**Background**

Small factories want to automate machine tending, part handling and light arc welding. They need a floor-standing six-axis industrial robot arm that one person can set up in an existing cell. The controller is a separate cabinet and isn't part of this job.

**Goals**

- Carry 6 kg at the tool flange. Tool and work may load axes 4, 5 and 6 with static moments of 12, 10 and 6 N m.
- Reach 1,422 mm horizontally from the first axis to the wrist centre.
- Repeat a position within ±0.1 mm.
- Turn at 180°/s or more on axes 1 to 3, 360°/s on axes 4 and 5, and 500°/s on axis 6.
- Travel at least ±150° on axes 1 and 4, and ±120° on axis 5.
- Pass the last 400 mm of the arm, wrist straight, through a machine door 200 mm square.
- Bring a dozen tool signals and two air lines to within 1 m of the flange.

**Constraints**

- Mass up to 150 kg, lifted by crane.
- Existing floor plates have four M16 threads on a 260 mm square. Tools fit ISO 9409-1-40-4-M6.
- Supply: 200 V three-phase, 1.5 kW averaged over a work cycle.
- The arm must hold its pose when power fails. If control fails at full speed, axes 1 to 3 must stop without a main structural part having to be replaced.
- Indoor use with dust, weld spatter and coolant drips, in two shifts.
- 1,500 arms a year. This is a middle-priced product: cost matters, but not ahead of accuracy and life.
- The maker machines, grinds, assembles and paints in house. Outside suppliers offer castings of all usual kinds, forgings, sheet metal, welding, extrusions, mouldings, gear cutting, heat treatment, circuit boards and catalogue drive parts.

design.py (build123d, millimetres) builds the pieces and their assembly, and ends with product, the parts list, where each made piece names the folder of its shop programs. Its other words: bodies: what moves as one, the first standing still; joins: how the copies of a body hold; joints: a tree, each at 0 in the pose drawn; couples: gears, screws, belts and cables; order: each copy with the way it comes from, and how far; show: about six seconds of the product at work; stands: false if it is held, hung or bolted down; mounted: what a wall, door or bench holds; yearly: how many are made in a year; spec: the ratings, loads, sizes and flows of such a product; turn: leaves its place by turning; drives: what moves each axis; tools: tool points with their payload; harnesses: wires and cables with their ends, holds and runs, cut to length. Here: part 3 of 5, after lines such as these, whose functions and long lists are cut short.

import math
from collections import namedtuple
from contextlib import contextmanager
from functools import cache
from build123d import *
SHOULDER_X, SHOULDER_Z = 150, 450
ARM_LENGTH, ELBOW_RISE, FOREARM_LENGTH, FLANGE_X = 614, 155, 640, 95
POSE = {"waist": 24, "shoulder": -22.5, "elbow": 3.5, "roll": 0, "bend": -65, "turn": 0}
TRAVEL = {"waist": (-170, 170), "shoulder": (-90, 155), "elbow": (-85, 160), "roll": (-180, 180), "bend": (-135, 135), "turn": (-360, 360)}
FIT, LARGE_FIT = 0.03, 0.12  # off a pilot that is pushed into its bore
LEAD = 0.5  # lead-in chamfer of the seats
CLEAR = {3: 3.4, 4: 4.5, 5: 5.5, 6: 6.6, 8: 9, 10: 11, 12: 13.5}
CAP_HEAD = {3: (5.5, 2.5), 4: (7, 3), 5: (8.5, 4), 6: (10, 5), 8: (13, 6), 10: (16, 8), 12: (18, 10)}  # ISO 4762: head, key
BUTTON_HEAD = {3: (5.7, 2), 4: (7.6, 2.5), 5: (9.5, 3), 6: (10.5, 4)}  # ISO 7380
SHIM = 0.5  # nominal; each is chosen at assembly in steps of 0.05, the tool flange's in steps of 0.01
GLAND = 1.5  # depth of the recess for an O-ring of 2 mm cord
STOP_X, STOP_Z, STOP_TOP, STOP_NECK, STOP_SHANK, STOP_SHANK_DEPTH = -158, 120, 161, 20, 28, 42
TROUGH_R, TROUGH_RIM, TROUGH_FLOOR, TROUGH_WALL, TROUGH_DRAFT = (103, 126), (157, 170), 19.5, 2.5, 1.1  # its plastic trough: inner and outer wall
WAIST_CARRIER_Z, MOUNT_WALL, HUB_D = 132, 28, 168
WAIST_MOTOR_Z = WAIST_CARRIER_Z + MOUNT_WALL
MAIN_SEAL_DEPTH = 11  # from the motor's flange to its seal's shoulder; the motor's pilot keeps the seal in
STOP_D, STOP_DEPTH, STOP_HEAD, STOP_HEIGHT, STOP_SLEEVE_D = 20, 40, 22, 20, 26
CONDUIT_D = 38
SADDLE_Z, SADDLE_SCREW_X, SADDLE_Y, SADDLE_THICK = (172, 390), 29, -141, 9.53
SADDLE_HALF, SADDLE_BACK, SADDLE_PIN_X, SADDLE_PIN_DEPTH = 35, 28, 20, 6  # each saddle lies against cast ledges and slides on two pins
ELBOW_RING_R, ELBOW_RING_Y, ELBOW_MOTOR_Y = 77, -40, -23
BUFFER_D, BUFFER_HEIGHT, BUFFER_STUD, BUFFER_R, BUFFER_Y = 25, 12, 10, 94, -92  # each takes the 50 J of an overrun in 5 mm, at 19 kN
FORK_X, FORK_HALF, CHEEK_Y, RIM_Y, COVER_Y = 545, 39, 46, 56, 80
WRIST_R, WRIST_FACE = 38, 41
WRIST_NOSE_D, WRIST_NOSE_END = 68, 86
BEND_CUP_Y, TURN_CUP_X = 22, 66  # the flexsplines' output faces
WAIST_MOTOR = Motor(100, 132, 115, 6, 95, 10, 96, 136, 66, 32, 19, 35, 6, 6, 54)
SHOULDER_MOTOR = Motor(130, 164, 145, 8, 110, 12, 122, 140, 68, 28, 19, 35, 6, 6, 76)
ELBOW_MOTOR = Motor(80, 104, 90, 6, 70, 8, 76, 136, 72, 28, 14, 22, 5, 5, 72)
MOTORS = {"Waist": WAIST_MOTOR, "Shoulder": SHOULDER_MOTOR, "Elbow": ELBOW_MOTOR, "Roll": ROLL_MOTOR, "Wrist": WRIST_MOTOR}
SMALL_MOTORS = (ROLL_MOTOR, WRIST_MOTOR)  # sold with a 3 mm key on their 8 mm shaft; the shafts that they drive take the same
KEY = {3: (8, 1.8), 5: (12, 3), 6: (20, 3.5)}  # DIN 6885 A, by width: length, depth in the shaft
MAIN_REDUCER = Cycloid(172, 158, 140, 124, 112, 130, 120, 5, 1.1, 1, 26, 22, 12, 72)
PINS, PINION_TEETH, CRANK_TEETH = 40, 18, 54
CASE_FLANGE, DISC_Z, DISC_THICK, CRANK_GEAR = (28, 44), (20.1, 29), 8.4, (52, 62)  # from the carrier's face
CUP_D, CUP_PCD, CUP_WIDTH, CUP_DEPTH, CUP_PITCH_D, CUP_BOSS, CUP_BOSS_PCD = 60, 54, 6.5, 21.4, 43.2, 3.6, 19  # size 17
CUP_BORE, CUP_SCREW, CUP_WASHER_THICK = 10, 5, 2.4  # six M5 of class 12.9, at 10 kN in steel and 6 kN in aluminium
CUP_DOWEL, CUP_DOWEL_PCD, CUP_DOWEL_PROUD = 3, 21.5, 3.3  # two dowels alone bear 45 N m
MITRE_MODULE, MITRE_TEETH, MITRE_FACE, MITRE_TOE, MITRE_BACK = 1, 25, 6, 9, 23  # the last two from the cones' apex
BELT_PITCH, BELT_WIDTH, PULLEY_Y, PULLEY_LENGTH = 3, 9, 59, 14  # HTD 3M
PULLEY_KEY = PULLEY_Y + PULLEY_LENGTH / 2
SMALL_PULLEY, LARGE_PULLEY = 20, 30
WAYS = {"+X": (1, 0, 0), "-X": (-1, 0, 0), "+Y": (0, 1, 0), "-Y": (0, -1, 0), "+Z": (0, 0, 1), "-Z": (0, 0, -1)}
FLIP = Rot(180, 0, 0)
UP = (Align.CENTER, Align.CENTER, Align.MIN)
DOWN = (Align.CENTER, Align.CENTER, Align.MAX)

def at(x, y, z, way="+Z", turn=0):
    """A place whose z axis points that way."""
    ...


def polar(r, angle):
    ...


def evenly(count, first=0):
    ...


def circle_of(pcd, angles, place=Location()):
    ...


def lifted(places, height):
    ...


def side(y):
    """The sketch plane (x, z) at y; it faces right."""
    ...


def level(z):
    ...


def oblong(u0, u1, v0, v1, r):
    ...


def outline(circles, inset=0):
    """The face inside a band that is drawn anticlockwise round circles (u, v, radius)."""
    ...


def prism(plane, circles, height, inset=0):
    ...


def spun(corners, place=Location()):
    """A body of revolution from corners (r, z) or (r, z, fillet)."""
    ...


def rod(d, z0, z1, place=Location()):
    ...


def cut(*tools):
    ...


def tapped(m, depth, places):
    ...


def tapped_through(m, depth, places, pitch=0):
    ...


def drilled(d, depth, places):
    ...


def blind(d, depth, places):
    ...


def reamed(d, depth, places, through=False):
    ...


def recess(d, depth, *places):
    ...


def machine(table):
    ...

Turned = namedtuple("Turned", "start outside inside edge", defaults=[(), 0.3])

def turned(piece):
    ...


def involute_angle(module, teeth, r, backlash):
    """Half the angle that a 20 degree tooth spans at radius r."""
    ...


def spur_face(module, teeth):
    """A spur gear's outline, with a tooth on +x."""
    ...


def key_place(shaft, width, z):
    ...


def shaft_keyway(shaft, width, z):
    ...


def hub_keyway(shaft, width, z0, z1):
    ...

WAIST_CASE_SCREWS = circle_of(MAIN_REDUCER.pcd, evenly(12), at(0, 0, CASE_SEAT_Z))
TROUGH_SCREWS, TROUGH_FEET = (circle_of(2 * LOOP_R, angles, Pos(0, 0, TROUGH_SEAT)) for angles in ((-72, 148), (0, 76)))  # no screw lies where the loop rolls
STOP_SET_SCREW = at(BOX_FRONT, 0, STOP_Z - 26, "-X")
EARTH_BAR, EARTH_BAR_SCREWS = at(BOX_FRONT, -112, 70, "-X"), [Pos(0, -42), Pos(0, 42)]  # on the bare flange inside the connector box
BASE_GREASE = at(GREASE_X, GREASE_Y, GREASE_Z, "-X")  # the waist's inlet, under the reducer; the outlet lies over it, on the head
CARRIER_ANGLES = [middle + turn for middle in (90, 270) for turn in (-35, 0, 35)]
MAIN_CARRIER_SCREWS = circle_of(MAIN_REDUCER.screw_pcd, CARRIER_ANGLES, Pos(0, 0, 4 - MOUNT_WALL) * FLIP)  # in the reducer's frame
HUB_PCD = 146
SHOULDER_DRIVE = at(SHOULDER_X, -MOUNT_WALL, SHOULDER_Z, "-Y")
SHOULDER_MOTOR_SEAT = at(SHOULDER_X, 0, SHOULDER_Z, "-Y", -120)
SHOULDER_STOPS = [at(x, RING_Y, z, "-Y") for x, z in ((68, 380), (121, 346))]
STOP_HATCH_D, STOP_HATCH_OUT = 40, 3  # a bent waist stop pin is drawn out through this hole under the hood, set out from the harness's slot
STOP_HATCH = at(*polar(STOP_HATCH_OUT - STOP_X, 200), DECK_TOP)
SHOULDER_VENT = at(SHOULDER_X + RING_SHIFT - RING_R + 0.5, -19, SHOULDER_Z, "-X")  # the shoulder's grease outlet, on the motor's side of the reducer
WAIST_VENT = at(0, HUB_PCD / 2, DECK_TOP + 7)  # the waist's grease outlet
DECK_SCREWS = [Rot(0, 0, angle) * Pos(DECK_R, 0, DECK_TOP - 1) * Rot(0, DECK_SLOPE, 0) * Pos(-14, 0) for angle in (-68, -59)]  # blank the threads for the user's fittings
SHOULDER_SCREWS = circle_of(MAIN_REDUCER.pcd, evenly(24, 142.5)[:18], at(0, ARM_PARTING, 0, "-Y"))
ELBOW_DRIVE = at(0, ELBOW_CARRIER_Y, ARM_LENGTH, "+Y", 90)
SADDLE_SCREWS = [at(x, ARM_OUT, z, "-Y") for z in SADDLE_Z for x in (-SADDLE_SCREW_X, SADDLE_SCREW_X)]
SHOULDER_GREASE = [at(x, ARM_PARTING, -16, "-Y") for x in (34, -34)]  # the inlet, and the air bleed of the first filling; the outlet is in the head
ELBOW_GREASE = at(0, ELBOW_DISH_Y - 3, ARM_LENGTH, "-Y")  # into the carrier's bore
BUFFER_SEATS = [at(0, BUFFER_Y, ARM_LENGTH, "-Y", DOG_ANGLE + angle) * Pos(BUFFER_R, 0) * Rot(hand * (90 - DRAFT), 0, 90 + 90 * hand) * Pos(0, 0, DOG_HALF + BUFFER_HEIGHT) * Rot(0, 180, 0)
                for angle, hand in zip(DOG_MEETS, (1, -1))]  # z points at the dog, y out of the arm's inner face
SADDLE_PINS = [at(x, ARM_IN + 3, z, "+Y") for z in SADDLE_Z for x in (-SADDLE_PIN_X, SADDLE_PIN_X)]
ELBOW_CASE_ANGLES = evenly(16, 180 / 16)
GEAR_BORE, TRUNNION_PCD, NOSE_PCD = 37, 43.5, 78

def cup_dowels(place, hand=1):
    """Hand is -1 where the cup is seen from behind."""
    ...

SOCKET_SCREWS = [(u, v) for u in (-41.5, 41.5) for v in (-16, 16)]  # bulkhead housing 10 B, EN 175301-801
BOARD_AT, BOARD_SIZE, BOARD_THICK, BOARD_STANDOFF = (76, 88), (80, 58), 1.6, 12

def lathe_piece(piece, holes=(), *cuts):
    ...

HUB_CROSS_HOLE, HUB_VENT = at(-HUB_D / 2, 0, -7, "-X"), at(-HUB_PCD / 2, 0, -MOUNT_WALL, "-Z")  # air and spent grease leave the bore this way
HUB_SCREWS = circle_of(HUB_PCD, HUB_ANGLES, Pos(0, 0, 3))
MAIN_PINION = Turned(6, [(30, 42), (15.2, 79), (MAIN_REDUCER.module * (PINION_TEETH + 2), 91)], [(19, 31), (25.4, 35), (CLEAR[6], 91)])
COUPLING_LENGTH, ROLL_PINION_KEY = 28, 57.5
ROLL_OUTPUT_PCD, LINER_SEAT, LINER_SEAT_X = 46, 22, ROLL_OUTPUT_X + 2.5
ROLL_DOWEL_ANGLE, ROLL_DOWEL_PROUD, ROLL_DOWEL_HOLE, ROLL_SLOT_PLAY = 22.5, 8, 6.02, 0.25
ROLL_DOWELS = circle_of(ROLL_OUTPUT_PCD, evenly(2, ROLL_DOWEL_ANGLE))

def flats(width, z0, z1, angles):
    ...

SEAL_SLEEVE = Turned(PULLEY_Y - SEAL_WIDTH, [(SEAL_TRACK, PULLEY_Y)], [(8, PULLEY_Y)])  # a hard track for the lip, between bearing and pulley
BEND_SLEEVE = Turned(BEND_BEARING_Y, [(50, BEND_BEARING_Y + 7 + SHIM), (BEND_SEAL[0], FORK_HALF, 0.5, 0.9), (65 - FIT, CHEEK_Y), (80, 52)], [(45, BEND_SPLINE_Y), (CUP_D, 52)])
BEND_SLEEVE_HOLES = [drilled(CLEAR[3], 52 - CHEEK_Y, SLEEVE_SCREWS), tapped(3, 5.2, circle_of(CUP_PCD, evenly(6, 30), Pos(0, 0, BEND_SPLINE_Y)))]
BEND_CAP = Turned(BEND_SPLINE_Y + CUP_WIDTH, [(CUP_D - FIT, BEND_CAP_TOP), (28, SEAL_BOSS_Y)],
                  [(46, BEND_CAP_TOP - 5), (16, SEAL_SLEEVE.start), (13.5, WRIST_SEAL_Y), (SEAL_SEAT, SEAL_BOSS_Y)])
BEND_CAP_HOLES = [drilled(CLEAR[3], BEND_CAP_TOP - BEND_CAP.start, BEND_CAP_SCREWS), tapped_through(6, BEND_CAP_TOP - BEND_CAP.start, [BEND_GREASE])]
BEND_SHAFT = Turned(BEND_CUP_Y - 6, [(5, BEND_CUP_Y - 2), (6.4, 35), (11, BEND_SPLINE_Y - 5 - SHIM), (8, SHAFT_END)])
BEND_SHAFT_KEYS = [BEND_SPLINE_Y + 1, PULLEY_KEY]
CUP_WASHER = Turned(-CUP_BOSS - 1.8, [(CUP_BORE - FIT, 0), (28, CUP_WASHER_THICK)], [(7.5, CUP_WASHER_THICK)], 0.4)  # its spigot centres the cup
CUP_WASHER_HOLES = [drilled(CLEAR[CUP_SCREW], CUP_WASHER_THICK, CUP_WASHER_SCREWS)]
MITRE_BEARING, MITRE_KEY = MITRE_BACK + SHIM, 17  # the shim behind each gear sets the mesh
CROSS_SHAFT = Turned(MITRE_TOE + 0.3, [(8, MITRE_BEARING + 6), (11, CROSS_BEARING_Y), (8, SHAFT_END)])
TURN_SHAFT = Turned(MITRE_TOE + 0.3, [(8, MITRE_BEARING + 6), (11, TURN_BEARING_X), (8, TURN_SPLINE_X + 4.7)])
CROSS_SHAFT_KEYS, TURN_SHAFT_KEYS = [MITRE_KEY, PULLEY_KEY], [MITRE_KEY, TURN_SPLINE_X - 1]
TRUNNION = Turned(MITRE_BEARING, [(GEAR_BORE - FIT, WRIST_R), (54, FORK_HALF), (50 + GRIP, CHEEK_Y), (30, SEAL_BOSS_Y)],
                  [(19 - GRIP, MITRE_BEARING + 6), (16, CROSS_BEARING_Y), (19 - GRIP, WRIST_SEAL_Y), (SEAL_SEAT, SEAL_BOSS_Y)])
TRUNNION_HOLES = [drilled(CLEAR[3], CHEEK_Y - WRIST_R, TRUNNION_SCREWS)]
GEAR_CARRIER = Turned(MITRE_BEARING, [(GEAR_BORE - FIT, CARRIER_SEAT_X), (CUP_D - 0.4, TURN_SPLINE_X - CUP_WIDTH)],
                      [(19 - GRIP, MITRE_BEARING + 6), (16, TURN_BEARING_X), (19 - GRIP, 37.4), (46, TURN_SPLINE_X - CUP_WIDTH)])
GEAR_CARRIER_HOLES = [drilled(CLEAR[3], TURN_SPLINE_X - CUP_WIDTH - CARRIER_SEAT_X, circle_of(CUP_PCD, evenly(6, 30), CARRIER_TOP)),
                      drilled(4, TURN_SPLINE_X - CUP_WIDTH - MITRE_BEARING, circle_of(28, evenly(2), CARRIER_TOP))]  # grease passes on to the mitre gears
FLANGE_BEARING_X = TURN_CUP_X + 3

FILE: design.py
NUT_THREAD = (58, 1, FLANGE_BEARING_X - 11, FLANGE_BEARING_X - 3)  # diameter, pitch, from, to
BEARING_NUT = Turned(NUT_THREAD[2], [(NUT_THREAD[0], NUT_THREAD[3]), (54.5, FLANGE_BEARING_X)], [(45, FLANGE_BEARING_X)], LEAD)  # squeezes the split outer ring
BEARING_NUT_HOLES = [blind(3, 4, circle_of(51, evenly(4), at(0, 0, BEARING_NUT.start, "-Z")))]  # for a pin spanner
WRIST_NOSE = Turned(WRIST_FACE, [(92, WRIST_FACE + 7), (WRIST_NOSE_D + 2, WRIST_FACE + 17), (WRIST_NOSE_D, WRIST_NOSE_END)],
                    [(CUP_D, BEARING_NUT.start - 1), (NUT_THREAD[0], FLANGE_BEARING_X), (55, FLANGE_BEARING_X + 10), (51, FLANGE_BEARING_X + 12), (62, WRIST_NOSE_END)], LEAD)
NOSE_RELIEF = (NUT_THREAD[0] + 0.4, NUT_THREAD[3], FLANGE_BEARING_X)
NOSE_SCREWS = circle_of(NOSE_PCD, evenly(4, 45), Pos(0, 0, WRIST_FACE + 7))
NOSE_GREASE = Rot(0, 0, 205) * at(WRIST_NOSE_D / 2, 0, FLANGE_BEARING_X + 5, "+X")  # the turn's inlet, over the bearing's grease groove
WRIST_NOSE_HOLES = [drilled(CLEAR[4], 7, [place * Pos(0, 0, -7) * FLIP for place in NOSE_SCREWS]), tapped_through(6, 7, [NOSE_GREASE]),
                    blind(1.2, 0.8, [at(WRIST_NOSE_D / 2, 0, WRIST_NOSE_END - 2.5, "+X")])]  # zero mark
JOURNAL_X = FLANGE_BEARING_X + 2
OUTPUT_WASHER = Turned(TURN_CUP_X, [(37, FLANGE_BEARING_X - SHIM), (30 - FIT, JOURNAL_X)], [(CUP_BORE, JOURNAL_X)])
OUTPUT_WASHER_HOLES = [drilled(CLEAR[CUP_SCREW], JOURNAL_X - TURN_CUP_X, circle_of(CUP_BOSS_PCD, evenly(6, 30), Pos(0, 0, JOURNAL_X))),
                       reamed(CUP_DOWEL + FIT, JOURNAL_X - TURN_CUP_X, cup_dowels(Pos(0, 0, JOURNAL_X), -1), through=True)]  # slips over the flange's dowels
# Tool flange: ISO 9409-1-40-4-M6. The cup's screws draw the output washer solid onto its journal; a shim nips the inner ring by 0.01 to 0.02.
TOOL_FLANGE = Turned(JOURNAL_X, [(30, FLANGE_BEARING_X + 10), (37, FLANGE_BEARING_X + 11), (50, WRIST_NOSE_END + 1), (60, FLANGE_X - 5), (50, FLANGE_X)],
                     [(0, FLANGE_X - 6), (25, FLANGE_X)], LEAD)
TOOL_FLANGE_HOLES = [tapped(6, 9, circle_of(40, evenly(4, 45), Pos(0, 0, FLANGE_X))), reamed(6, 6, circle_of(40, [90], Pos(0, 0, FLANGE_X))),
                     tapped(CUP_SCREW, 10.5, circle_of(CUP_BOSS_PCD, evenly(6, 30), at(0, 0, JOURNAL_X, "-Z"))), reamed(CUP_DOWEL, 4, cup_dowels(at(0, 0, JOURNAL_X, "-Z"))),
                     blind(1.2, 0.8, [at(30, 0, FLANGE_X - 6.5, "+X")])]  # zero mark


def end_threads(piece, both=False):
    return tapped(3, 8, [Pos(0, 0, piece.outside[-1][1]), at(0, 0, piece.start, "-Z")][:1 + both])


def keyed_shaft(piece, keys, both=False):
    return lathe_piece(piece, [end_threads(piece, both)], *[shaft_keyway(8, 3, z) for z in keys])


def make_bend_sleeve():
    return lathe_piece(BEND_SLEEVE, BEND_SLEEVE_HOLES)


def make_bend_cap():
    return lathe_piece(BEND_CAP, BEND_CAP_HOLES)


def make_bend_shaft():
    return keyed_shaft(BEND_SHAFT, BEND_SHAFT_KEYS)


def make_cross_shaft():
    return keyed_shaft(CROSS_SHAFT, CROSS_SHAFT_KEYS, both=True)


def make_turn_shaft():
    return keyed_shaft(TURN_SHAFT, TURN_SHAFT_KEYS, both=True)


def make_cup_washer():
    return lathe_piece(CUP_WASHER, CUP_WASHER_HOLES)


def make_trunnion():
    return lathe_piece(TRUNNION, TRUNNION_HOLES)


def make_seal_sleeve():
    return lathe_piece(SEAL_SLEEVE)


def make_bearing_nut():
    return lathe_piece(BEARING_NUT, BEARING_NUT_HOLES)


def make_gear_carrier():
    return lathe_piece(GEAR_CARRIER, GEAR_CARRIER_HOLES)


def make_wrist_nose():
    return lathe_piece(WRIST_NOSE, WRIST_NOSE_HOLES, rod(*NOSE_RELIEF), *flats(2 * WRIST_R, WRIST_FACE, WRIST_FACE + 7, evenly(4)))


def make_output_washer():
    return lathe_piece(OUTPUT_WASHER, OUTPUT_WASHER_HOLES)


def make_tool_flange():
    return lathe_piece(TOOL_FLANGE, TOOL_FLANGE_HOLES)


# ================================================================ bought: straight mitre gears (the cones' apex is the origin)
MITRE_R = MITRE_MODULE * MITRE_TEETH / 2
MITRE_CONE = MITRE_R * math.sqrt(2)
MITRE_HUB_R, MITRE_BACKLASH = 10, 0.04


def back_cone(height, share=1):
    """(r, z) at a height above the pitch cone, on the back cone or a share of the way to it."""
    return share * (MITRE_R + height / math.sqrt(2)), share * (MITRE_R - height / math.sqrt(2))


def mitre_gap(z):
    """The tooth gap on +x, where the plane z cuts it."""
    flank = []
    for height in (MITRE_MODULE * share for share in (-1.25, -0.9, -0.5, 0, 0.6, 1.2)):
        r, on = back_cone(height)
        tooth = involute_angle(MITRE_MODULE, MITRE_TEETH * math.sqrt(2), MITRE_CONE + height, MITRE_BACKLASH) * math.sqrt(2)
        flank.append(polar(r * z / on, 180 / MITRE_TEETH - tooth))
    left, right = ([Vector(x, y * hand, z) for x, y in flank] for hand in (1, -1))
    return Face(Wire([Edge.make_spline(left), Edge.make_line(left[-1], right[-1]), Edge.make_spline(right[::-1]), Edge.make_line(right[0], left[0])]))


def make_mitre_gear():
    toe = back_cone(MITRE_MODULE, 1 - MITRE_FACE / MITRE_CONE)
    with BuildPart() as gap:
        loft([mitre_gap(toe[1] - 1), mitre_gap(MITRE_R + 2)], ruled=True)
    with BuildPart() as gear:
        add(spun([(4, MITRE_TOE), (sum(toe) - MITRE_TOE, MITRE_TOE), toe, back_cone(MITRE_MODULE), (MITRE_HUB_R, 2 * MITRE_R - MITRE_HUB_R), (MITRE_HUB_R, MITRE_BACK - 0.5),
                  (7, MITRE_BACK - 0.5), (7, MITRE_BACK), (4, MITRE_BACK)]))
        with PolarLocations(0, MITRE_TEETH):
            add(gap.part, mode=Mode.SUBTRACT)
        cut(hub_keyway(8, 3, MITRE_TOE, MITRE_BACK))
    return gear.part


# ================================================================ bought: AC servo motors (flange on z = 0, shaft up, sockets on +x)
ENCODER_ROOM = 13


def motor_bays(motor):
    """The bore inside the frame, and where the winding ends."""
    return 0.84 * motor.body, -round(0.66 * motor.length)


def motor_sockets(motor):
    """The power and encoder sockets' mouths; the small motor's face its flange."""
    r = motor.body / 2
    if motor in SMALL_MOTORS:
        return at(r + 4, 7, -motor.socket, "+Z", 90), at(r + 4, -7, -motor.socket, "+Z", 90)
    step = 18 if motor is WAIST_MOTOR else 32
    return at(r + 3, 0, -motor.socket, "+X"), at(r + 3, 0, -motor.socket - step, "+X")


# The elbow motor's angled plugs: thread, diameter, height of the bend, length behind it.
POWER_PLUG, ENCODER_PLUG, PLUG_THREAD = (17, 22, 38, 30), (12, 16, 34, 26), 8


def angled_plug(thread, d, height, reach):
    with BuildPart() as plug:
        add(turned(Turned(0, [(d, 12), (d - 3, height + d / 2)], [(thread, PLUG_THREAD + 1), (0, height + d / 2)], 0.8)))
        add(at(0, 0, height, "+X") * turned(Turned(0, [(d - 5, reach - 9), (d - 3, reach)], (), 0.8)))
    return plug.part


def motor_bearing_d(motor):
    return 2 * motor.shaft + 3


def motor_bearing(motor):
    inner, outer = motor.shaft + 2.06, motor_bearing_d(motor)
    shields = [rod(outer - 3, z, z + 0.6) - rod(inner + 3, z, z + 0.6) for z in (0, motor.thick - 0.6)]
    return lathe_piece(Turned(0, [(outer, motor.thick)], [(inner, motor.thick)]), (), *shields)


def motor_winding(motor):
    """Twelve filled slots between the two rings of coil heads."""
    bore, winding_end = motor_bays(motor)
    inner, top, head = 0.56 * motor.body, -motor.thick - 2, round(motor.body / 10)
    with BuildPart() as winding:
        add(turned(Turned(winding_end, [(bore, top)], [(inner, top)], 0)))
        with Locations((0, 0, winding_end + head)), PolarLocations((bore + inner) / 4, 12):
            Box(bore / 4, inner / 7, top - winding_end - 2 * head, align=UP, mode=Mode.SUBTRACT)
    return winding.part


def motor_board(motor):
    """The encoder's board, with its read head facing the code disc."""
    with BuildPart() as board:
        add(rod(0.7 * motor.cap, 0, BOARD_THICK))
        with Locations((0, 0, BOARD_THICK)), PolarLocations(0.22 * motor.cap, 3):
            Box(6, 6, 1.5, align=UP)
    return board.part


def motor_stator(motor):
    bore, winding_end = motor_bays(motor)
    gap = 0.46 * motor.body + 0.6
    with BuildPart() as stator:
        Box(motor.flange, motor.flange, motor.thick, align=DOWN)
        Cylinder(motor.corner / 2, motor.thick, align=DOWN, mode=Mode.INTERSECT)
        add(turned(Turned(0, [(motor.pilot - FIT, 3)])))
        add(spun([(0, -1), (motor.body / 2, -1), (motor.body / 2, -motor.length, motor.body / 20), (0, -motor.length)]))
        if motor is SHOULDER_MOTOR:  # cooling ribs
            with Locations((0, 0, -motor.thick - 6)), PolarLocations(motor.body / 2, 36, 22, 324):
                Box(5, 4, motor.length, align=DOWN, mode=Mode.SUBTRACT)
        with Locations(motor_sockets(motor)[0]):
            Box(*((12, 12, 14) if motor in SMALL_MOTORS else (24, 16, 6) if motor is WAIST_MOTOR else (26, 26, 7)), align=DOWN)
        if motor is ELBOW_MOTOR:
            add(rod(POWER_PLUG[0], 0, PLUG_THREAD, motor_sockets(motor)[0]))
        cut(rod(motor.shaft + 2.1, -motor.length, 3), rod(gap, winding_end, -motor.thick - 2), rod(bore, -motor.length, winding_end - 4))
        cut(motor_winding(motor), rod(0.7 * motor.body, winding_end, winding_end + 3), rod(motor_bearing_d(motor), -motor.thick, 0))
        machine([drilled(CLEAR[motor.screw], motor.thick, circle_of(motor.pcd, evenly(2 if motor in SMALL_MOTORS else 4, 45)))])
    return stator.part


def motor_key_z(motor):
    return PULLEY_KEY - CHEEK_Y if motor in SMALL_MOTORS else motor.reach / 2 + 1


def motor_rotor(motor):
    bore, winding_end = motor_bays(motor)
    journal = motor.shaft + 2
    steps = [(0.6 * motor.cap, -motor.length - 7), (journal, winding_end - 8), (0.8 * bore, winding_end - 5), (journal, winding_end + 2),  # code disc, brake disc
             (0.46 * motor.body, -motor.thick - 4), (journal, PULLEY_Y - CHEEK_Y if motor in SMALL_MOTORS else 2), (motor.shaft, motor.reach)]  # magnets, shaft end
    return lathe_piece(Turned(-motor.length - 9, steps), [tapped(motor.tap, 2.8 * motor.tap, [Pos(0, 0, motor.reach)])], shaft_keyway(motor.shaft, motor.key, motor_key_z(motor)))


def motor_brake(motor):
    bore, winding_end = motor_bays(motor)
    with BuildPart() as brake:
        add(turned(Turned(-motor.length, [(bore, winding_end - 8.3)], [(motor.shaft + 4, winding_end - 8.3)])))
        cut(rod(0.8 * bore, winding_end - 11, winding_end) - rod(0.6 * bore, winding_end - 11, winding_end))  # the coil's slot
        cut(rod(motor_bearing_d(motor), -motor.length, motor.thick - motor.length))
    return brake.part


OUTLET_D = 17
WAIST_OUTLET = tapped_through(12, 6, [at(WAIST_MOTOR.cap / 2 - 2, 0, 15 - WAIST_MOTOR.length - WAIST_MOTOR.cap_length, "+X")], 1.5)  # the encoder's spare lead outlet


def make_outlet_plug():
    return lathe_piece(Turned(-5, [(WAIST_OUTLET.d, 0), (OUTLET_D, 12), (OUTLET_D - 3, 16)], (), 0.8))


def motor_encoder(motor):
    end, socket = -motor.length - motor.cap_length, motor_sockets(motor)[1].position
    half, top = (6, socket.Z) if motor in SMALL_MOTORS else (9, socket.Z + 9)
    out = motor.body / 2 + (9 if motor in SMALL_MOTORS else 3)
    with BuildPart() as encoder:
        add(spun([(0, -motor.length), (motor.cap / 2, -motor.length), (motor.cap / 2 - 1, end, motor.cap / 10), (0, end)]))
        with BuildSketch(side(socket.Y)):  # lead duct to its socket
            Polygon((0, -motor.length), (0, -motor.length - 3), (out, -motor.length - 3), (out, top), (motor.body / 2, top), (motor.body / 2, -motor.length), align=None)
        extrude(amount=half, both=True)
        if motor is ELBOW_MOTOR:
            add(rod(ENCODER_PLUG[0], 0, PLUG_THREAD, motor_sockets(motor)[1]))
        if motor is WAIST_MOTOR:
            machine([recess(OUTLET_D + 1, 2, *lifted(WAIST_OUTLET.places, 2)), WAIST_OUTLET])
        cut(rod(0.7 * motor.cap, -motor.length - ENCODER_ROOM, -motor.length))
    return encoder.part


# ================================================================ bought: two-stage cycloidal reducers (carrier's face on z = 0)
def crank_radius(reducer):
    return reducer.module * (PINION_TEETH + CRANK_TEETH) / 2


def reducer_case(reducer):
    low, high = CASE_FLANGE
    body, round_gears = reducer.body - FIT, reducer.module * (PINION_TEETH + 2 * CRANK_TEETH + 3)
    with BuildPart() as case:
        add(turned(Turned(6, [(body, low), (reducer.flange, high), (body, 47), (reducer.body - 3.2, 49.8), (body, 52)],
                          [(reducer.race, 20), (reducer.pin_circle, 37.5), (reducer.race, 48), (round_gears, 52)])))
        with Locations((0, 0, DISC_Z[0])), PolarLocations(reducer.pin_circle / 2, PINS):
            Cylinder(reducer.pin / 2, DISC_Z[1] + DISC_THICK - DISC_Z[0], align=UP)
        if reducer is MAIN_REDUCER:
            machine([drilled(CLEAR[6], high - low, circle_of(reducer.pcd, evenly(12), Pos(0, 0, high))), MAIN_CASE_THREADS])
        else:
            machine([drilled(CLEAR[6], high - low, circle_of(reducer.pcd, ELBOW_CASE_ANGLES, Pos(0, 0, high)))])
    return case.part


MAIN_CASE_THREADS = tapped_through(6, CASE_FLANGE[1] - CASE_FLANGE[0], circle_of(MAIN_REDUCER.pcd, evenly(24, 7.5), Pos(0, 0, CASE_FLANGE[1])))

def carrier_threads(reducer):
    return tapped_through(reducer.screw, 18, circle_of(reducer.screw_pcd, CARRIER_ANGLES, FLIP))


def pillars(reducer):
    return [polar(0.32 * reducer.pin_circle, angle) for angle in (62, 118, 242, 298)]


def reducer_carrier(reducer):
    with BuildPart() as carrier:
        add(turned(Turned(0, [(reducer.output - FIT, 9.7), (reducer.journal, 20)], [(36, 16), (24, 20)], LEAD)))
        add(turned(Turned(37.5, [(reducer.journal, 50)], [(24, 50)], LEAD)))
        with Locations((0, 0, 20)), Locations(*pillars(reducer)):
            Cylinder(reducer.pillar / 2, 17.5, align=UP)
        with Locations((0, 0, 5.8)), PolarLocations(crank_radius(reducer), 2):
            Cylinder(8.05, 50, align=UP, mode=Mode.SUBTRACT)
        machine([carrier_threads(reducer)])
    return carrier.part


def reducer_bearing(reducer):
    inner, outer = reducer.journal / 2 + 0.05, reducer.race / 2
    middle = (inner + outer) / 2
    return lathe_piece(Turned(0, [(2 * outer, 10)], [(2 * inner, 10)]), (), *[rod(2 * middle + 3, z, z + 2) - rod(2 * middle - 3, z, z + 2) for z in (0, 8)])


def reducer_crank(reducer):
    with BuildPart() as crank:
        add(rod(16, 6, CRANK_GEAR[0]))
        for z, hand in zip(DISC_Z, (1, -1)):
            add(rod(reducer.cam, z, z + DISC_THICK, Pos(hand * reducer.throw, 0)))
        extrude(Pos(0, 0, CRANK_GEAR[0]) * Rot(0, 0, 180 / CRANK_TEETH) * spur_face(reducer.module, CRANK_TEETH), amount=CRANK_GEAR[1] - CRANK_GEAR[0], dir=(0, 0, 1))
    return crank.part


def reducer_disc(reducer):
    """One lobe fewer than there are pins: the path of a pin's centre, moved in by the pin's radius and 0.08 of play."""
    r, throw, lobes = reducer.pin_circle / 2, reducer.throw, []
    for first in evenly(PINS - 1):
        points = []
        for share in (0, 0.02, 0.05, 0.1, 0.17, 0.26, 0.38, 0.5, 0.62, 0.74, 0.83, 0.9, 0.95, 0.98, 1):
            angle = first + share * 360 / (PINS - 1)
            centre = Vector(polar(r, angle)) - Vector(polar(throw, PINS * angle))
            outward = (Vector(polar(r, angle)) - Vector(polar(throw * PINS, PINS * angle))).normalized()
            points.append(centre - outward * (reducer.pin / 2 + 0.08))
        lobes.append(Edge.make_spline(points))
    with BuildPart() as disc:
        extrude(Face(Wire(lobes)), amount=DISC_THICK, dir=(0, 0, 1))
        Hole(13)
        with PolarLocations(crank_radius(reducer), 2):
            Hole(reducer.cam / 2 + 0.05)
        with Locations(*pillars(reducer)):
            Hole(reducer.pillar / 2 + throw + 0.5)
    return disc.part


# ================================================================ bought: strain wave reducers
ROLL_OUTPUT_THREADS = tapped_through(4, 6, circle_of(ROLL_OUTPUT_PCD, evenly(8), Pos(0, 0, 19)))
ROLL_INPUT_THREADS = tapped_through(3, 4.5, circle_of(27.5, evenly(6), at(0, 0, -31.5, "-Z")))


def make_roll_reducer_housing():
    return lathe_piece(Turned(-25.5, [(74 - FIT, 0), (95, 8), (74, 18)], [(26.9, 2), (62.9, 18)], LEAD), [drilled(3.5, 8, circle_of(84, evenly(12), Pos(0, 0, 8)))])


def make_roll_reducer_output():
    return lathe_piece(Turned(2.3, [(62 - FIT, 19)], [(26.9, 18), (31, 19)]), [ROLL_OUTPUT_THREADS, reamed(6, ROLL_DOWEL_PROUD + 1, lifted(ROLL_DOWELS, 19))])


def make_roll_reducer_input():
    return lathe_piece(Turned(-31.5, [(34 - FIT, -25.9), (26, 20)], [(21, 20)]), [ROLL_INPUT_THREADS])


def make_circular_spline():
    return lathe_piece(Turned(0, [(CUP_D - FIT, CUP_WIDTH)], [(CUP_PITCH_D + 0.1, CUP_WIDTH)]), [drilled(3.5, CUP_WIDTH, circle_of(CUP_PCD, evenly(12), Pos(0, 0, CUP_WIDTH)))])


def make_flexspline():
    r, low = CUP_PITCH_D / 2 - 0.15, -CUP_DEPTH
    with BuildPart() as cup:
        add(spun([(CUP_BORE / 2, low), (13.6, low), (13.6, low + 0.3), (r - 0.3, low + 0.3, 2), (r - 0.3, -0.5), (r, 0), (r, CUP_WIDTH - 0.2), (r - 0.8, CUP_WIDTH - 0.2),
                  (r - 0.8, low + 0.8, 1.5), (13.6, low + 0.8), (13.6, low + CUP_BOSS), (CUP_BORE / 2, low + CUP_BOSS)]))
        boss = Pos(0, 0, low + CUP_BOSS)
        machine([drilled(CLEAR[CUP_SCREW], CUP_BOSS, circle_of(CUP_BOSS_PCD, evenly(6, 30), boss)), drilled(CUP_DOWEL, CUP_BOSS, cup_dowels(boss))])
    return cup.part


def make_wave_generator():
    top = CUP_WIDTH + 0.1
    races = rod(38, 4, top) - rod(33, 4, top)
    return lathe_piece(Turned(-5, [(18.8, 0), (CUP_PITCH_D - 2.2, CUP_WIDTH - 0.3), (11, top)], [(8, top)], 0.2), (), races, hub_keyway(8, 3, -5, top))


# ================================================================ bought: belts, bearings, seals
def pulley(teeth):
    over = teeth * BELT_PITCH / math.pi - 0.76
    with BuildPart() as wheel:
        add(turned(Turned(0, [(12, 1.3), (over + 4, 2.5), (over, PULLEY_LENGTH - 1.2), (over + 4, PULLEY_LENGTH)], [(8, PULLEY_LENGTH)], 0.2)))
        with BuildSketch(level(2.5)):
            with PolarLocations(over / 2, teeth):
                SlotOverall(2.56, 1.9)
        extrude(amount=PULLEY_LENGTH - 3.7, mode=Mode.SUBTRACT)
        cut(hub_keyway(8, 3, 0, PULLEY_LENGTH))
    return wheel.part


def belt(motor_teeth, centres):
    """Drawn round its pulleys, with the motor's on the origin; the teeth are drawn on the free runs."""
    small, large = (teeth * BELT_PITCH / (2 * math.pi) for teeth in (motor_teeth, LARGE_PULLEY))
    wheels, lean = [(0, 0, small), (centres, 0, large)], math.degrees(math.asin((large - small) / centres))
    with BuildPart() as loop:
        with BuildSketch():
            add(outline(wheels, -0.8))
            add(outline(wheels, 0.38), mode=Mode.SUBTRACT)
            for hand in (-1, 1):
                with Locations(*[Rot(0, 0, hand * lean) * Pos(s, hand * (small - 0.38)) for s in range(9, centres - 8, BELT_PITCH)]):
                    Circle(1.05)
        extrude(amount=BELT_WIDTH / 2, both=True)
    return loop.part


BEARINGS = {"MR105": (5, 10, 4), "688": (8, 16, 5), "698": (8, 19, 6), "6800": (10, 19, 5), "6810": (50, 65, 7), "3010": (30, 55, 10)}


def bearing_ring(name, outer):
    """The outer ring carries the row of balls (or crossed rollers), which runs in the inner ring's groove."""
    bore, outside, width = BEARINGS[name]
    middle, depth = (bore + outside) / 4, (outside - bore) / 2
    r0, r1 = (middle + 0.16 * depth, outside / 2) if outer else (bore / 2, middle - 0.16 * depth)
    with BuildPart() as ring:
        with BuildSketch(Plane.XZ) as section:
            with Locations(((r0 + r1) / 2, width / 2)):
                Rectangle(r1 - r0, width)
            chamfer(section.vertices(), 0.2)
            with Locations((middle, width / 2)):
                RegularPolygon(0.3 * depth + (0 if outer else 0.05), 4 if name == "3010" else 8, mode=Mode.ADD if outer else Mode.SUBTRACT)
        revolve(axis=Axis.Z)
        if outer and name == "3010":  # grease groove and hole
            cut(rod(outside, 3.75, 6.25) - rod(outside - 2, 3.75, 6.25), rod(1.5, bore / 2, outside, at(0, 0, width / 2, "+X")))
    return ring.part


def shaft_seal(bore, outside, width):
    r, top = bore / 2, outside / 2
    with BuildPart() as seal:
        add(spun([(top, 0), (top, width), (r + 0.8, width), (r + 0.8, width / 2), (r, width / 4), (r + 0.8, 0.5), (r + 2, 0.5), (r + 2, width - 1.5), (top - 1.5, width - 1.5), (top - 1.5, 0)]))
    return seal.part


def o_ring(bore, cord):
    with BuildPart() as ring:
        Torus((bore + cord) / 2, cord / 2)
    return ring.part


def make_roll_coupling():
    """Two slit hubs and the flexible middle in one solid, without the hubs' screws"""
    hub = 10
    with BuildPart() as coupling:
        add(turned(Turned(0, [(20, hub), (18, COUPLING_LENGTH - hub), (20, COUPLING_LENGTH)], [(8, hub), (11.5, COUPLING_LENGTH - hub), (8, COUPLING_LENGTH)])))
        cut(hub_keyway(8, 3, 0, COUPLING_LENGTH))
        with Locations((-7, 0, hub / 2), (-7, 0, COUPLING_LENGTH - hub / 2)):
            Box(8, 1, hub, mode=Mode.SUBTRACT)
    return coupling.part


# ================================================================ bought: fasteners and fittings
def screw(kind, m, length):
    head, key = {"ISO4762": CAP_HEAD, "ISO7380": BUTTON_HEAD, "ISO4026": {m: (m, m / 2)}}[kind][m]
    top = {"ISO4762": m, "ISO7380": 0.55 * m, "ISO4026": 0}[kind]
    crown = {"ISO4762": [(head / 2, 0), (head / 2, 0.9 * m), (0.45 * head, m)],
             "ISO7380": [(head / 2, 0), (head / 2, 0.15 * top), (0.42 * head, 0.6 * top), (0.26 * head, top)], "ISO4026": []}[kind]
    with BuildPart() as part:
        add(spun([(0, -length), (0.4 * m, -length), (m / 2, 0.1 * m - length), (m / 2, 0), *crown, (0, top)]))
        with BuildSketch(level(top)):
            RegularPolygon(key / 2, 6, major_radius=False)
        extrude(amount=-0.55 * (top or m), mode=Mode.SUBTRACT)
    return part.part


def parallel_key(width):
    with BuildPart() as key:
        with BuildSketch():
            SlotOverall(KEY[width][0], width)
        extrude(amount=width)
    return key.part


def dowel(d, length):
    return lathe_piece(Turned(0, [(d, length)], (), min(0.1 * d, 0.6)))


def washer(bore, outside, thick=1):
    return lathe_piece(Turned(0, [(outside, thick)], [(bore, thick)], 0))


def fitting(piece, across_flats, z0, z1):
    """A turned fitting with a hexagon on it."""
    with BuildPart() as part:
        with BuildSketch(level(z0)):
            RegularPolygon(across_flats / 2, 6, major_radius=False)
            Circle(across_flats / 3, mode=Mode.SUBTRACT)
        extrude(amount=z1 - z0)
        add(turned(piece))
    return part.part


def standoff(m, across_flats, length, stud_length):
    return fitting(Turned(-stud_length, [(m, 0), (across_flats - 0.5, length)], [(0, length - 2 * m), (m, length)], 0), across_flats, 0, length)


def grease_plug(m):
    return screw("ISO4026", m, 8)  # its thread tapers 1 in 16


def make_collar_plug():
    with BuildPart() as plug:
        add(turned(Turned(-5, [(6, 0), (10, 3)], (), LEAD)))
        with BuildSketch(level(3)):
            RegularPolygon(1.5, 6, major_radius=False)
        extrude(amount=-3, mode=Mode.SUBTRACT)
    return plug.part


def make_push_in_fitting():
    return fitting(Turned(-5, [(6, 0), (11, 15), (9, 18)], [(3, 6), (6, 18)]), 12, 0, 6)


BULKHEAD_IN = 16


def make_air_bulkhead():
    return fitting(Turned(-BULKHEAD_IN, [(10, -8), (12, 0), (13, 11), (10, 14)], [(6, -4), (4, 2), (6, 14)]), 17, 0, 5)


def make_grease_bulkhead():
    return fitting(Turned(-BULKHEAD_IN, [(10, -8), (12, 5), (4.6, 8), (6.5, 12)], [(6, -4), (2, 12)]), 17, 0, 5)


ROUND_SOCKET_IN = 10


def make_user_socket():
    return lathe_piece(Turned(-ROUND_SOCKET_IN, [(20, 0), (32, 3), (28, 16)], [(0, 5), (23, 16)], LEAD))


def make_signal_socket():
    return fitting(Turned(-ROUND_SOCKET_IN, [(20, 0), (23, 22)], [(0, 8), (19, 22)]), 25, 0, 5)


def make_socket_cap():
    with BuildPart() as cap:
        add(spun([(13.6, 4), (19, 4, 1), (19, 21, 7), (0, 21), (0, 16), (13.6, 16)]))
    return cap.part


POWER_SOCKET_IN = 12


def make_power_socket():
    with BuildPart() as socket:
        add(prism(Plane.XY, oblong(-46.5, 46.5, -21.5, 21.5, 4), 4))
        add(prism(Plane.XY, oblong(-36.5, 36.5, -21, 21, 5), 28))
        add(prism(Plane.XY, oblong(-31, 31, -16.5, 16.5, 2), -POWER_SOCKET_IN))
        cut(prism(level(12), oblong(-32.5, 32.5, -17.5, 17.5, 2), 20))
        with Locations((0, 0, 12)), GridLocations(8, 5, 7, 6):
            Box(1.6, 1.6, 9, align=UP)
        with Locations((0, 0, 16)):  # pins for the hood's latch
            Cylinder(3, 52, rotation=(90, 0, 0))
        cut(Solid.make_box(8, 35, 10, Plane((-4, -17.5, 12.5))))
        machine([drilled(CLEAR[4], 4, [at(u, v, 4) for u, v in SOCKET_SCREWS])])
    return socket.part


EARTH_BAR_SIDE, EARTH_WAYS, EARTH_PITCH, LOCK_WASHER = 10, 10, 7, 0.6


def make_earth_bar():
    """Its terminal screws are drawn in one with it"""
    with BuildPart() as bar:
        Box(EARTH_BAR_SIDE, (EARTH_WAYS + 4) * EARTH_PITCH, EARTH_BAR_SIDE, align=UP)
        ways = GridLocations(0, EARTH_PITCH, 1, EARTH_WAYS).local_locations
        with Locations(*lifted(ways, EARTH_BAR_SIDE + 3)):
            Cylinder(2.75, 3, align=DOWN)
            Box(6, 1, 1.2, align=DOWN, mode=Mode.SUBTRACT)
        machine([drilled(4.5, EARTH_BAR_SIDE, [way * at(EARTH_BAR_SIDE / 2, 0, EARTH_BAR_SIDE / 2, "+X") for way in ways]),
                 drilled(CLEAR[5], EARTH_BAR_SIDE, lifted(EARTH_BAR_SCREWS, EARTH_BAR_SIDE))])
    return bar.part


def make_serrated_washer():
    with BuildPart() as star:
        add(washer(5.3, 10, LOCK_WASHER))
        with PolarLocations(5, 11):
            Box(2.4, 0.6, 2, mode=Mode.SUBTRACT)
    return star.part


def make_buffer():
    return lathe_piece(Turned(-BUFFER_STUD, [(6, 0), (BUFFER_D, BUFFER_HEIGHT)], (), 0.8))  # pad, plate and stud in one solid


def stop_sleeve(pin):
    return washer(pin - 1, STOP_SLEEVE_D, STOP_HEIGHT)  # stretched over the pin's head


def make_deck_plug():
    return lathe_piece(Turned(-10, [(STOP_HATCH_D, 0), (STOP_HATCH_D + 4, 2)], [(STOP_HATCH_D - 6, 0), (0, 2)], LEAD))


def grommet(bore, hole, wall):
    """Its head lies on z = 0 and its lip behind the wall."""
    return lathe_piece(Turned(-wall - 3, [(hole + 1.6, -wall), (hole, 0), (hole + 3, 2)], [(bore, 2)], 0.6))


BUSH_START, BUSH_END = -16, 8  # from its clamp toward the conduit


def make_conduit_bush():
    """A slit bush round the wires, drawn in one with the conduit's end that is pushed over it"""
    return lathe_piece(Turned(BUSH_START, [(CONDUIT_D, BUSH_END)], [(14.5, BUSH_END)]), (), Solid.make_box(0.4, 20, 40, Plane((-0.2, -20, -20))))


def make_lead_grommet():
    return lathe_piece(Turned(-10, [(16, 0), (20, 2)], [(12, 2)], LEAD))


CLIP_BAND, CLIP_TAB = 12, 1.6


def clip_eye(d):
    """The middle of a P-clip's eye, from its screw hole; z runs along the cable."""
    return at(d / 2 + 9, 0, d / 2 + 2, "+Y")


def p_clip(d, wall=1.9):
    with BuildPart() as clip:
        add(prism(Plane.XY, oblong(-6, d / 2 + 9, -CLIP_BAND / 2, CLIP_BAND / 2, 2), CLIP_TAB))
        add(rod(d + 2 * wall, -CLIP_BAND / 2 - 1, CLIP_BAND / 2 + 1, clip_eye(d)))
        cut(rod(d, -CLIP_BAND, CLIP_BAND, clip_eye(d)), rod(5.3, 0, CLIP_TAB))
    return clip.part


BATTERY_D, BATTERY_LENGTH, BATTERY_CLIP = 14.5, 50, 14  # size AA, IEC 60086; its nylon clip is drawn tight round it by the screw


def make_battery():
    return lathe_piece(Turned(-BATTERY_LENGTH / 2, [(BATTERY_D, BATTERY_LENGTH / 2)], (), 0.8))


head_at = Rot(0, 0, POSE["waist"])
arm_at = head_at * Pos(SHOULDER_X, 0, SHOULDER_Z) * Rot(0, POSE["shoulder"], 0)
elbow_at = arm_at * Pos(0, 0, ARM_LENGTH) * Rot(0, -POSE["elbow"], 0)
forearm_at = elbow_at * Pos(0, 0, ELBOW_RISE) * Rot(POSE["roll"], 0, 0)
fork_at = forearm_at * Pos(FOREARM_LENGTH, 0, 0)
wrist_at = fork_at * Rot(0, -POSE["bend"], 0)
nose_at = wrist_at * at(0, 0, 0, "+X")
flange_at = nose_at * Rot(0, 0, POSE["turn"])

# ================================================================ where each copy goes, in the order of assembly
# The bearing nut and all screws but the earth's go in with thread locker, plugs with sealant, covers and greased housings on liquid gasket; none is drawn
# Dowels (m6) are shut in at both ends, or pressed into undersize holes.
# Keys grip by their P9 fit, seals, grommets and caps by their rubber; all are drawn at the size of their seat
PLACES, BODIES, JOINS, ORDER, SCREWS = {}, {"base": []}, [], [], {}
JOINTS, COUPLES, benches = [], [], [ORDER]


def point(place, x=0, y=0, z=0):
    return [round(v, 4) for v in (place * Pos(x, y, z)).position]


def heading(place, way="+Z"):
    return [round(v, 7) for v in (place * Pos(*WAYS[way])).position - place.position]


def stroke(place, way, length):
    return [length * v for v in heading(place, way)]


def copy(piece, body, *places):
    before = len(PLACES.setdefault(piece, []))
    PLACES[piece] += places
    names = [f"{piece}-{before + k + 1}" for k in range(len(places))]
    BODIES.setdefault(body, []).extend(names)
    return names


def step(names, way, travel):
    benches[-1].append({"put": names, "from": way, "travel": travel})


def fit(piece, body, place, way="+Z", travel=40, pressed_in=None):
    """One copy, which comes from that side of its own frame."""
    name, = copy(piece, body, place)
    step([name], heading(place, way), travel)
    if pressed_in:
        JOINS.append([name, pressed_in, "press"])
    return name


def screws(m, length, body, places, frame=Location(), lift=0, kind="Screw", travel=10):
    piece = f"{kind} M{m}x{length}"
    SCREWS[piece] = ("ISO7380" if "utton" in kind else "ISO4026" if "Set" in kind else "ISO4762", m, length)
    places = [frame * place for place in lifted(places, lift)]
    names = copy(piece, body, *places)
    step(names, heading(places[0]), length + travel)
    return names


@contextmanager
def bench(name, way, travel):
    """What is built aside and then fitted as one."""
    benches.append([])
    yield
    steps = benches.pop()
    benches[-1].append({"group": name, "steps": steps})
    step(["@" + name], way, travel)


def bearing(name, place, way, outer_body, inner_body, travel=30, pressed_in=None, pressed_on=None):
    """Both rings; one that isn't pressed is a push fit."""
    rings = copy(f"Bearing {name} outer ring", outer_body, place) + copy(f"Bearing {name} inner ring", inner_body, place)
    step(rings, heading(place, way), travel)
    JOINS.extend([ring, other, "press"] for ring, other in zip(rings, (pressed_in, pressed_on)) if other)


def hinge(name, on, place, axis, moves=None):
    JOINTS.append({"name": name, "type": "hinge", "on": on, "moves": moves or name, "at": point(place), "axis": axis})
    if name in TRAVEL:
        JOINTS[-1]["range"] = [end - POSE[name] for end in TRAVEL[name]]


def couple(follows, drive, ratio, follower, driver, **more):
    COUPLES.append({"follows": follows, "drive": drive, "ratio": ratio, "between": [follower, driver], **more})


def servo(size, link, rotor, place, rotor_place):
    """A whole motor; gives the rotor's name."""
    motor = MOTORS[size]
    names = [name for part in ("stator", "winding", "brake", "encoder") for name in copy(f"{size} motor {part}", link, place)]
    names += copy(f"{size} motor bearing", link, *[place * Pos(0, 0, z) for z in (-motor.thick, -motor.length)])
    names += copy(f"{size} motor board", link, place * Pos(0, 0, -motor.length - ENCODER_ROOM)) + copy(f"{size} motor rotor", rotor, rotor_place)
    step(names, heading(place, "-Z"), 40)
    return names[-1]


def motor_screws(motor, length, link, place, travel=10):
    screws(motor.screw, length, link, [spot * FLIP for spot in circle_of(motor.pcd, evenly(2 if motor in SMALL_MOTORS else 4, 45))], place, motor.thick, travel=travel)


def crank_turn(joint):
    return PINS * POSE[joint] * (1 if joint == "waist" else -1)


def cycloidal(joint, size, reducer, axis, carrier, case, way, ratio):
    """A whole reducer with its O-ring; carrier and case are each (body, place). Gives the crankshaft that the pinion drives."""
    (carrier_body, place), (case_body, case_place) = carrier, case
    names = copy(f"{size} reducer case", case_body, case_place) + copy(f"{size} reducer carrier", carrier_body, place)
    names += copy(f"{size} reducer bearing", case_body, *[case_place * Pos(0, 0, z) for z in (10, 37.5)])
    cranks = []
    for k, turn in enumerate((0, 180)):
        crank, disc = f"{joint} crank {k + 1}", f"{joint} disc {k + 1}"
        crank_place = place * at(*polar(crank_radius(reducer), turn), 0, turn=crank_turn(joint))
        disc_place = place * at(*polar(reducer.throw, turn + crank_turn(joint)), DISC_Z[k], turn=turn)
        cranks += copy(f"{size} reducer crankshaft", crank, crank_place)
        names += copy(f"{size} reducer disc", disc, disc_place)
        hinge(crank, carrier_body, crank_place * Pos(0, 0, 14), axis)
        hinge(disc, crank, disc_place * Pos(crank_radius(reducer), 0, DISC_THICK / 2), axis)
        couple(crank, joint, ratio, cranks[-1], names[0] if ratio > 0 else names[1], unit=True)
        couple(disc, crank, -1, names[-1], cranks[-1], unit=True)
    with bench(f"{joint} reducer", heading(place, way), 120):
        step(names + cranks, heading(place), 10)
        fit(f"{size} O-ring", case_body, case_place * Pos(0, 0, 48.4))
    return cranks[0]


def main_motor(joint, motor, pinion, blank, link, place, shaft_place, axis, crank, ratio, lengths):
    """A motor with its pinion keyed on; lengths are those of the axial screw and the flange screws."""
    rotor = f"{joint} rotor"
    shaft_place = shaft_place * Rot(0, 0, SPUR * crank_turn(joint) * (1 if joint == "elbow" else -1))
    with bench(f"{joint} motor", heading(place, "-Z"), 260):
        shaft = servo(joint.title(), link, rotor, place, shaft_place)
        fit(f"Key {motor.key}", rotor, shaft_place * key_place(motor.shaft, motor.key, motor_key_z(motor)), pressed_in=shaft)
        gear = fit(pinion, rotor, shaft_place)
        fit(f"Sealing ring {motor.tap}", rotor, shaft_place * Pos(0, 0, blank.outside[-1][1]))
        screws(motor.tap, lengths[0], rotor, [shaft_place], lift=blank.outside[-1][1] + 1)
    motor_screws(motor, lengths[1], link, place, travel=140)
    hinge(rotor, link, shaft_place, axis)
    couple(rotor, f"{joint} crank 1", ratio, gear, crank)


def shaft_end(body, place, z):
    fit("End washer", body, place * Pos(0, 0, z))
    screws(3, 8, body, [place], lift=z + 1, kind="Button screw")


def keyed_mitre(body, place, shaft):
    fit("Shim", body, place * Pos(0, 0, MITRE_BACK), "-Z")
    fit("Key 3", body, place * key_place(8, 3, MITRE_KEY), pressed_in=shaft)
    name = fit("Mitre gear", body, place, "-Z")
    shaft_end(body, place * FLIP, -MITRE_TOE)
    return name


def keyed_pulley(teeth, body, place, shaft):
    """Place is on the forearm's middle plane and points out through the cover."""
    fit("Key 3", body, place * key_place(8, 3, PULLEY_KEY), travel=8, pressed_in=shaft)
    name = fit(f"Pulley {teeth}", body, place * Pos(0, 0, PULLEY_Y))
    shaft_end(body, place, PULLEY_Y + PULLEY_LENGTH)
    return name


def clip(d, body, place, length=8, travel=30):
    name = fit(f"P-clip {d}", body, place, travel=travel)
    screws(5, length, body, [place], lift=CLIP_TAB, kind="Button screw", travel=travel)
    return name


def earth_screws(length, places, body="base", travel=10):
    for place in places:
        fit("Serrated washer", body, place, travel=length + travel)
    return screws(5, length, body, places, lift=LOCK_WASHER, kind="Earth screw", travel=travel)


SPUR = CRANK_TEETH / PINION_TEETH
BRANCH_D, WRIST_BUNDLE_D = 15, 8  # the harness past the waist and shoulder motors' leads, and in the roll axis

# ---------------------------------------------------------------- waist
waist_axis = [0, 0, 1]
waist_case_at = at(0, 0, WAIST_CARRIER_Z, "-Z")
waist_drive_at = head_at * waist_case_at * Rot(0, 0, 90)
waist_motor_at = head_at * at(0, 0, WAIST_MOTOR_Z, "-Z", 180)
hinge("waist", "base", waist_case_at * Pos(0, 0, 15), waist_axis, "head")
fit("Base", "base", Location())
fit("Waist stop pin", "base", at(STOP_X, 0, STOP_Z, "-Z"), "-Z", 100)
fit("Waist stop sleeve", "base", at(STOP_X, 0, STOP_TOP - STOP_HEIGHT), pressed_in="Waist stop pin-1")
screws(6, 8, "base", [STOP_SET_SCREW], lift=-FIT / 2, kind="Set screw")
fit("Loop trough", "base", Location(), travel=170)
screws(5, 8, "base", TROUGH_SCREWS, lift=TROUGH_WALL, kind="Button screw", travel=160)
fit("Push-in fitting", "base", BASE_GREASE, travel=100)
fit("Earth bar", "base", EARTH_BAR)
earth_screws(20, [EARTH_BAR * place for place in lifted(EARTH_BAR_SCREWS, EARTH_BAR_SIDE)])
waist_crank = cycloidal("waist", "Main", MAIN_REDUCER, waist_axis, ("head", waist_drive_at), ("base", waist_case_at), "-Z", -PINS)
screws(6, 30, "base", WAIST_CASE_SCREWS, lift=CASE_FLANGE[1] - CASE_FLANGE[0], travel=80)
with bench("head", waist_axis, 80):
    fit("Turning head", "head", head_at)
    fit("Dowel 6x16", "head", head_at * at(0, -HUB_PCD / 2, WAIST_MOTOR_Z + 8.5, "-Z"), pressed_in="Turning head-1")
    with bench("waist hub", heading(waist_drive_at), 40):
        fit("Waist hub", "head", waist_drive_at)
        fit("Grease plug", "head", waist_drive_at * HUB_CROSS_HOLE)
        fit("Vent O-ring", "head", waist_drive_at * HUB_VENT * Pos(0, 0, -GLAND / 2))
        fit("Face O-ring", "head", waist_drive_at * Pos(0, 0, -GLAND / 2))
    screws(8, 35, "head", HUB_SCREWS, waist_drive_at, -9)
    fit("Grease plug", "head", head_at * WAIST_VENT * Pos(0, 0, -1.4))
    fit("Deck plug", "head", head_at * STOP_HATCH, pressed_in="Turning head-1")
    for place in DECK_SCREWS:
        screws(6, 8, "head", [place], head_at, kind="Painted button screw")
screws(12, 25, "head", MAIN_CARRIER_SCREWS, waist_drive_at, -13, travel=170)
fit("Seal 30x47", "head", waist_drive_at * at(0, 0, MAIN_SEAL_DEPTH - MOUNT_WALL, "-Z"), travel=170, pressed_in="Waist hub-1")
main_motor("waist", WAIST_MOTOR, "Main pinion", MAIN_PINION, "head", waist_motor_at, waist_drive_at * Pos(0, 0, -MOUNT_WALL), waist_axis, waist_crank, -SPUR, (70, 20))

# ---------------------------------------------------------------- shoulder
shoulder_axis = heading(head_at, "+Y")
shoulder_drive_at = head_at * SHOULDER_DRIVE
shoulder_motor_at = head_at * SHOULDER_MOTOR_SEAT
hinge("shoulder", "head", shoulder_drive_at * Pos(0, 0, 15), shoulder_axis, "lower arm")
fit("Face O-ring", "head", shoulder_drive_at * Pos(0, 0, -GLAND / 2))
shoulder_crank = cycloidal("shoulder", "Main", MAIN_REDUCER, shoulder_axis, ("head", shoulder_drive_at), ("lower arm", arm_at * at(0, -MOUNT_WALL, 0, "-Y")), "+Z", PINS)
screws(12, 25, "head", MAIN_CARRIER_SCREWS, shoulder_drive_at, -13, travel=30)
fit("Seal 30x47", "head", shoulder_drive_at * at(0, 0, MAIN_SEAL_DEPTH - MOUNT_WALL, "-Z"), pressed_in="Turning head-1")
fit("Large grease plug", "head", head_at * SHOULDER_VENT)
main_motor("shoulder", SHOULDER_MOTOR, "Main pinion", MAIN_PINION, "head", shoulder_motor_at, shoulder_drive_at * Pos(0, 0, -MOUNT_WALL), shoulder_axis, shoulder_crank, -SPUR, (70, 25))
for stop in SHOULDER_STOPS:
    fit("Stop sleeve", "head", head_at * stop, pressed_in=fit("Stop pin", "head", head_at * stop, travel=60, pressed_in="Turning head-1"))
with bench("lower arm", heading(arm_at, "-Y"), 40):
    fit("Lower arm", "lower arm", arm_at)
    for port in (*SHOULDER_GREASE, ELBOW_GREASE):
        fit("Grease plug", "lower arm", arm_at * port)
    fit("Face O-ring", "lower arm", arm_at * ELBOW_DRIVE * Pos(0, 0, -GLAND / 2))
    for place in BUFFER_SEATS:
        fit("Buffer", "lower arm", arm_at * place, travel=14)
    # The saddles go into the empty arm: edgewise through the slot, onto their ledges, then screws and pins. They stay there when the harness is changed.
    for k, (out, to_slot) in enumerate(((-1, 18), (1, 56))):
        saddle = copy("Conduit saddle", "lower arm", arm_at * Pos(0, SADDLE_Y, SADDLE_Z[k] - SADDLE_THICK / 2))
        swing = {"at": point(arm_at, -SADDLE_HALF, 0, SADDLE_Z[k] + out * SADDLE_THICK / 2), "axis": shoulder_axis, "angle": -90 * out}
        benches[-1].append({"put": saddle, "turn": swing, "path": [stroke(arm_at, "+X", 27), stroke(arm_at, "+Z", out * to_slot), stroke(arm_at, "-Y", 100)]})
        screws(5, 40, "lower arm", SADDLE_SCREWS[2 * k:2 * k + 2], arm_at, -2, "Painted button screw")
    for place in SADDLE_PINS:
        fit("Dowel 6x16", "lower arm", arm_at * place * Pos(0, 0, SADDLE_Y + SADDLE_BACK - SADDLE_PIN_DEPTH - place.position.Y), pressed_in="Lower arm-1")
screws(6, 45, "lower arm", SHOULDER_SCREWS, arm_at, -7, "Painted screw")

# ---------------------------------------------------------------- elbow
elbow_axis = heading(arm_at, "-Y")
elbow_drive_at = arm_at * ELBOW_DRIVE
elbow_motor_at = elbow_at * at(0, ELBOW_MOTOR_Y, 0, "-Y", -90)
hinge("elbow", "lower arm", elbow_drive_at * Pos(0, 0, 15), elbow_axis, "elbow housing")
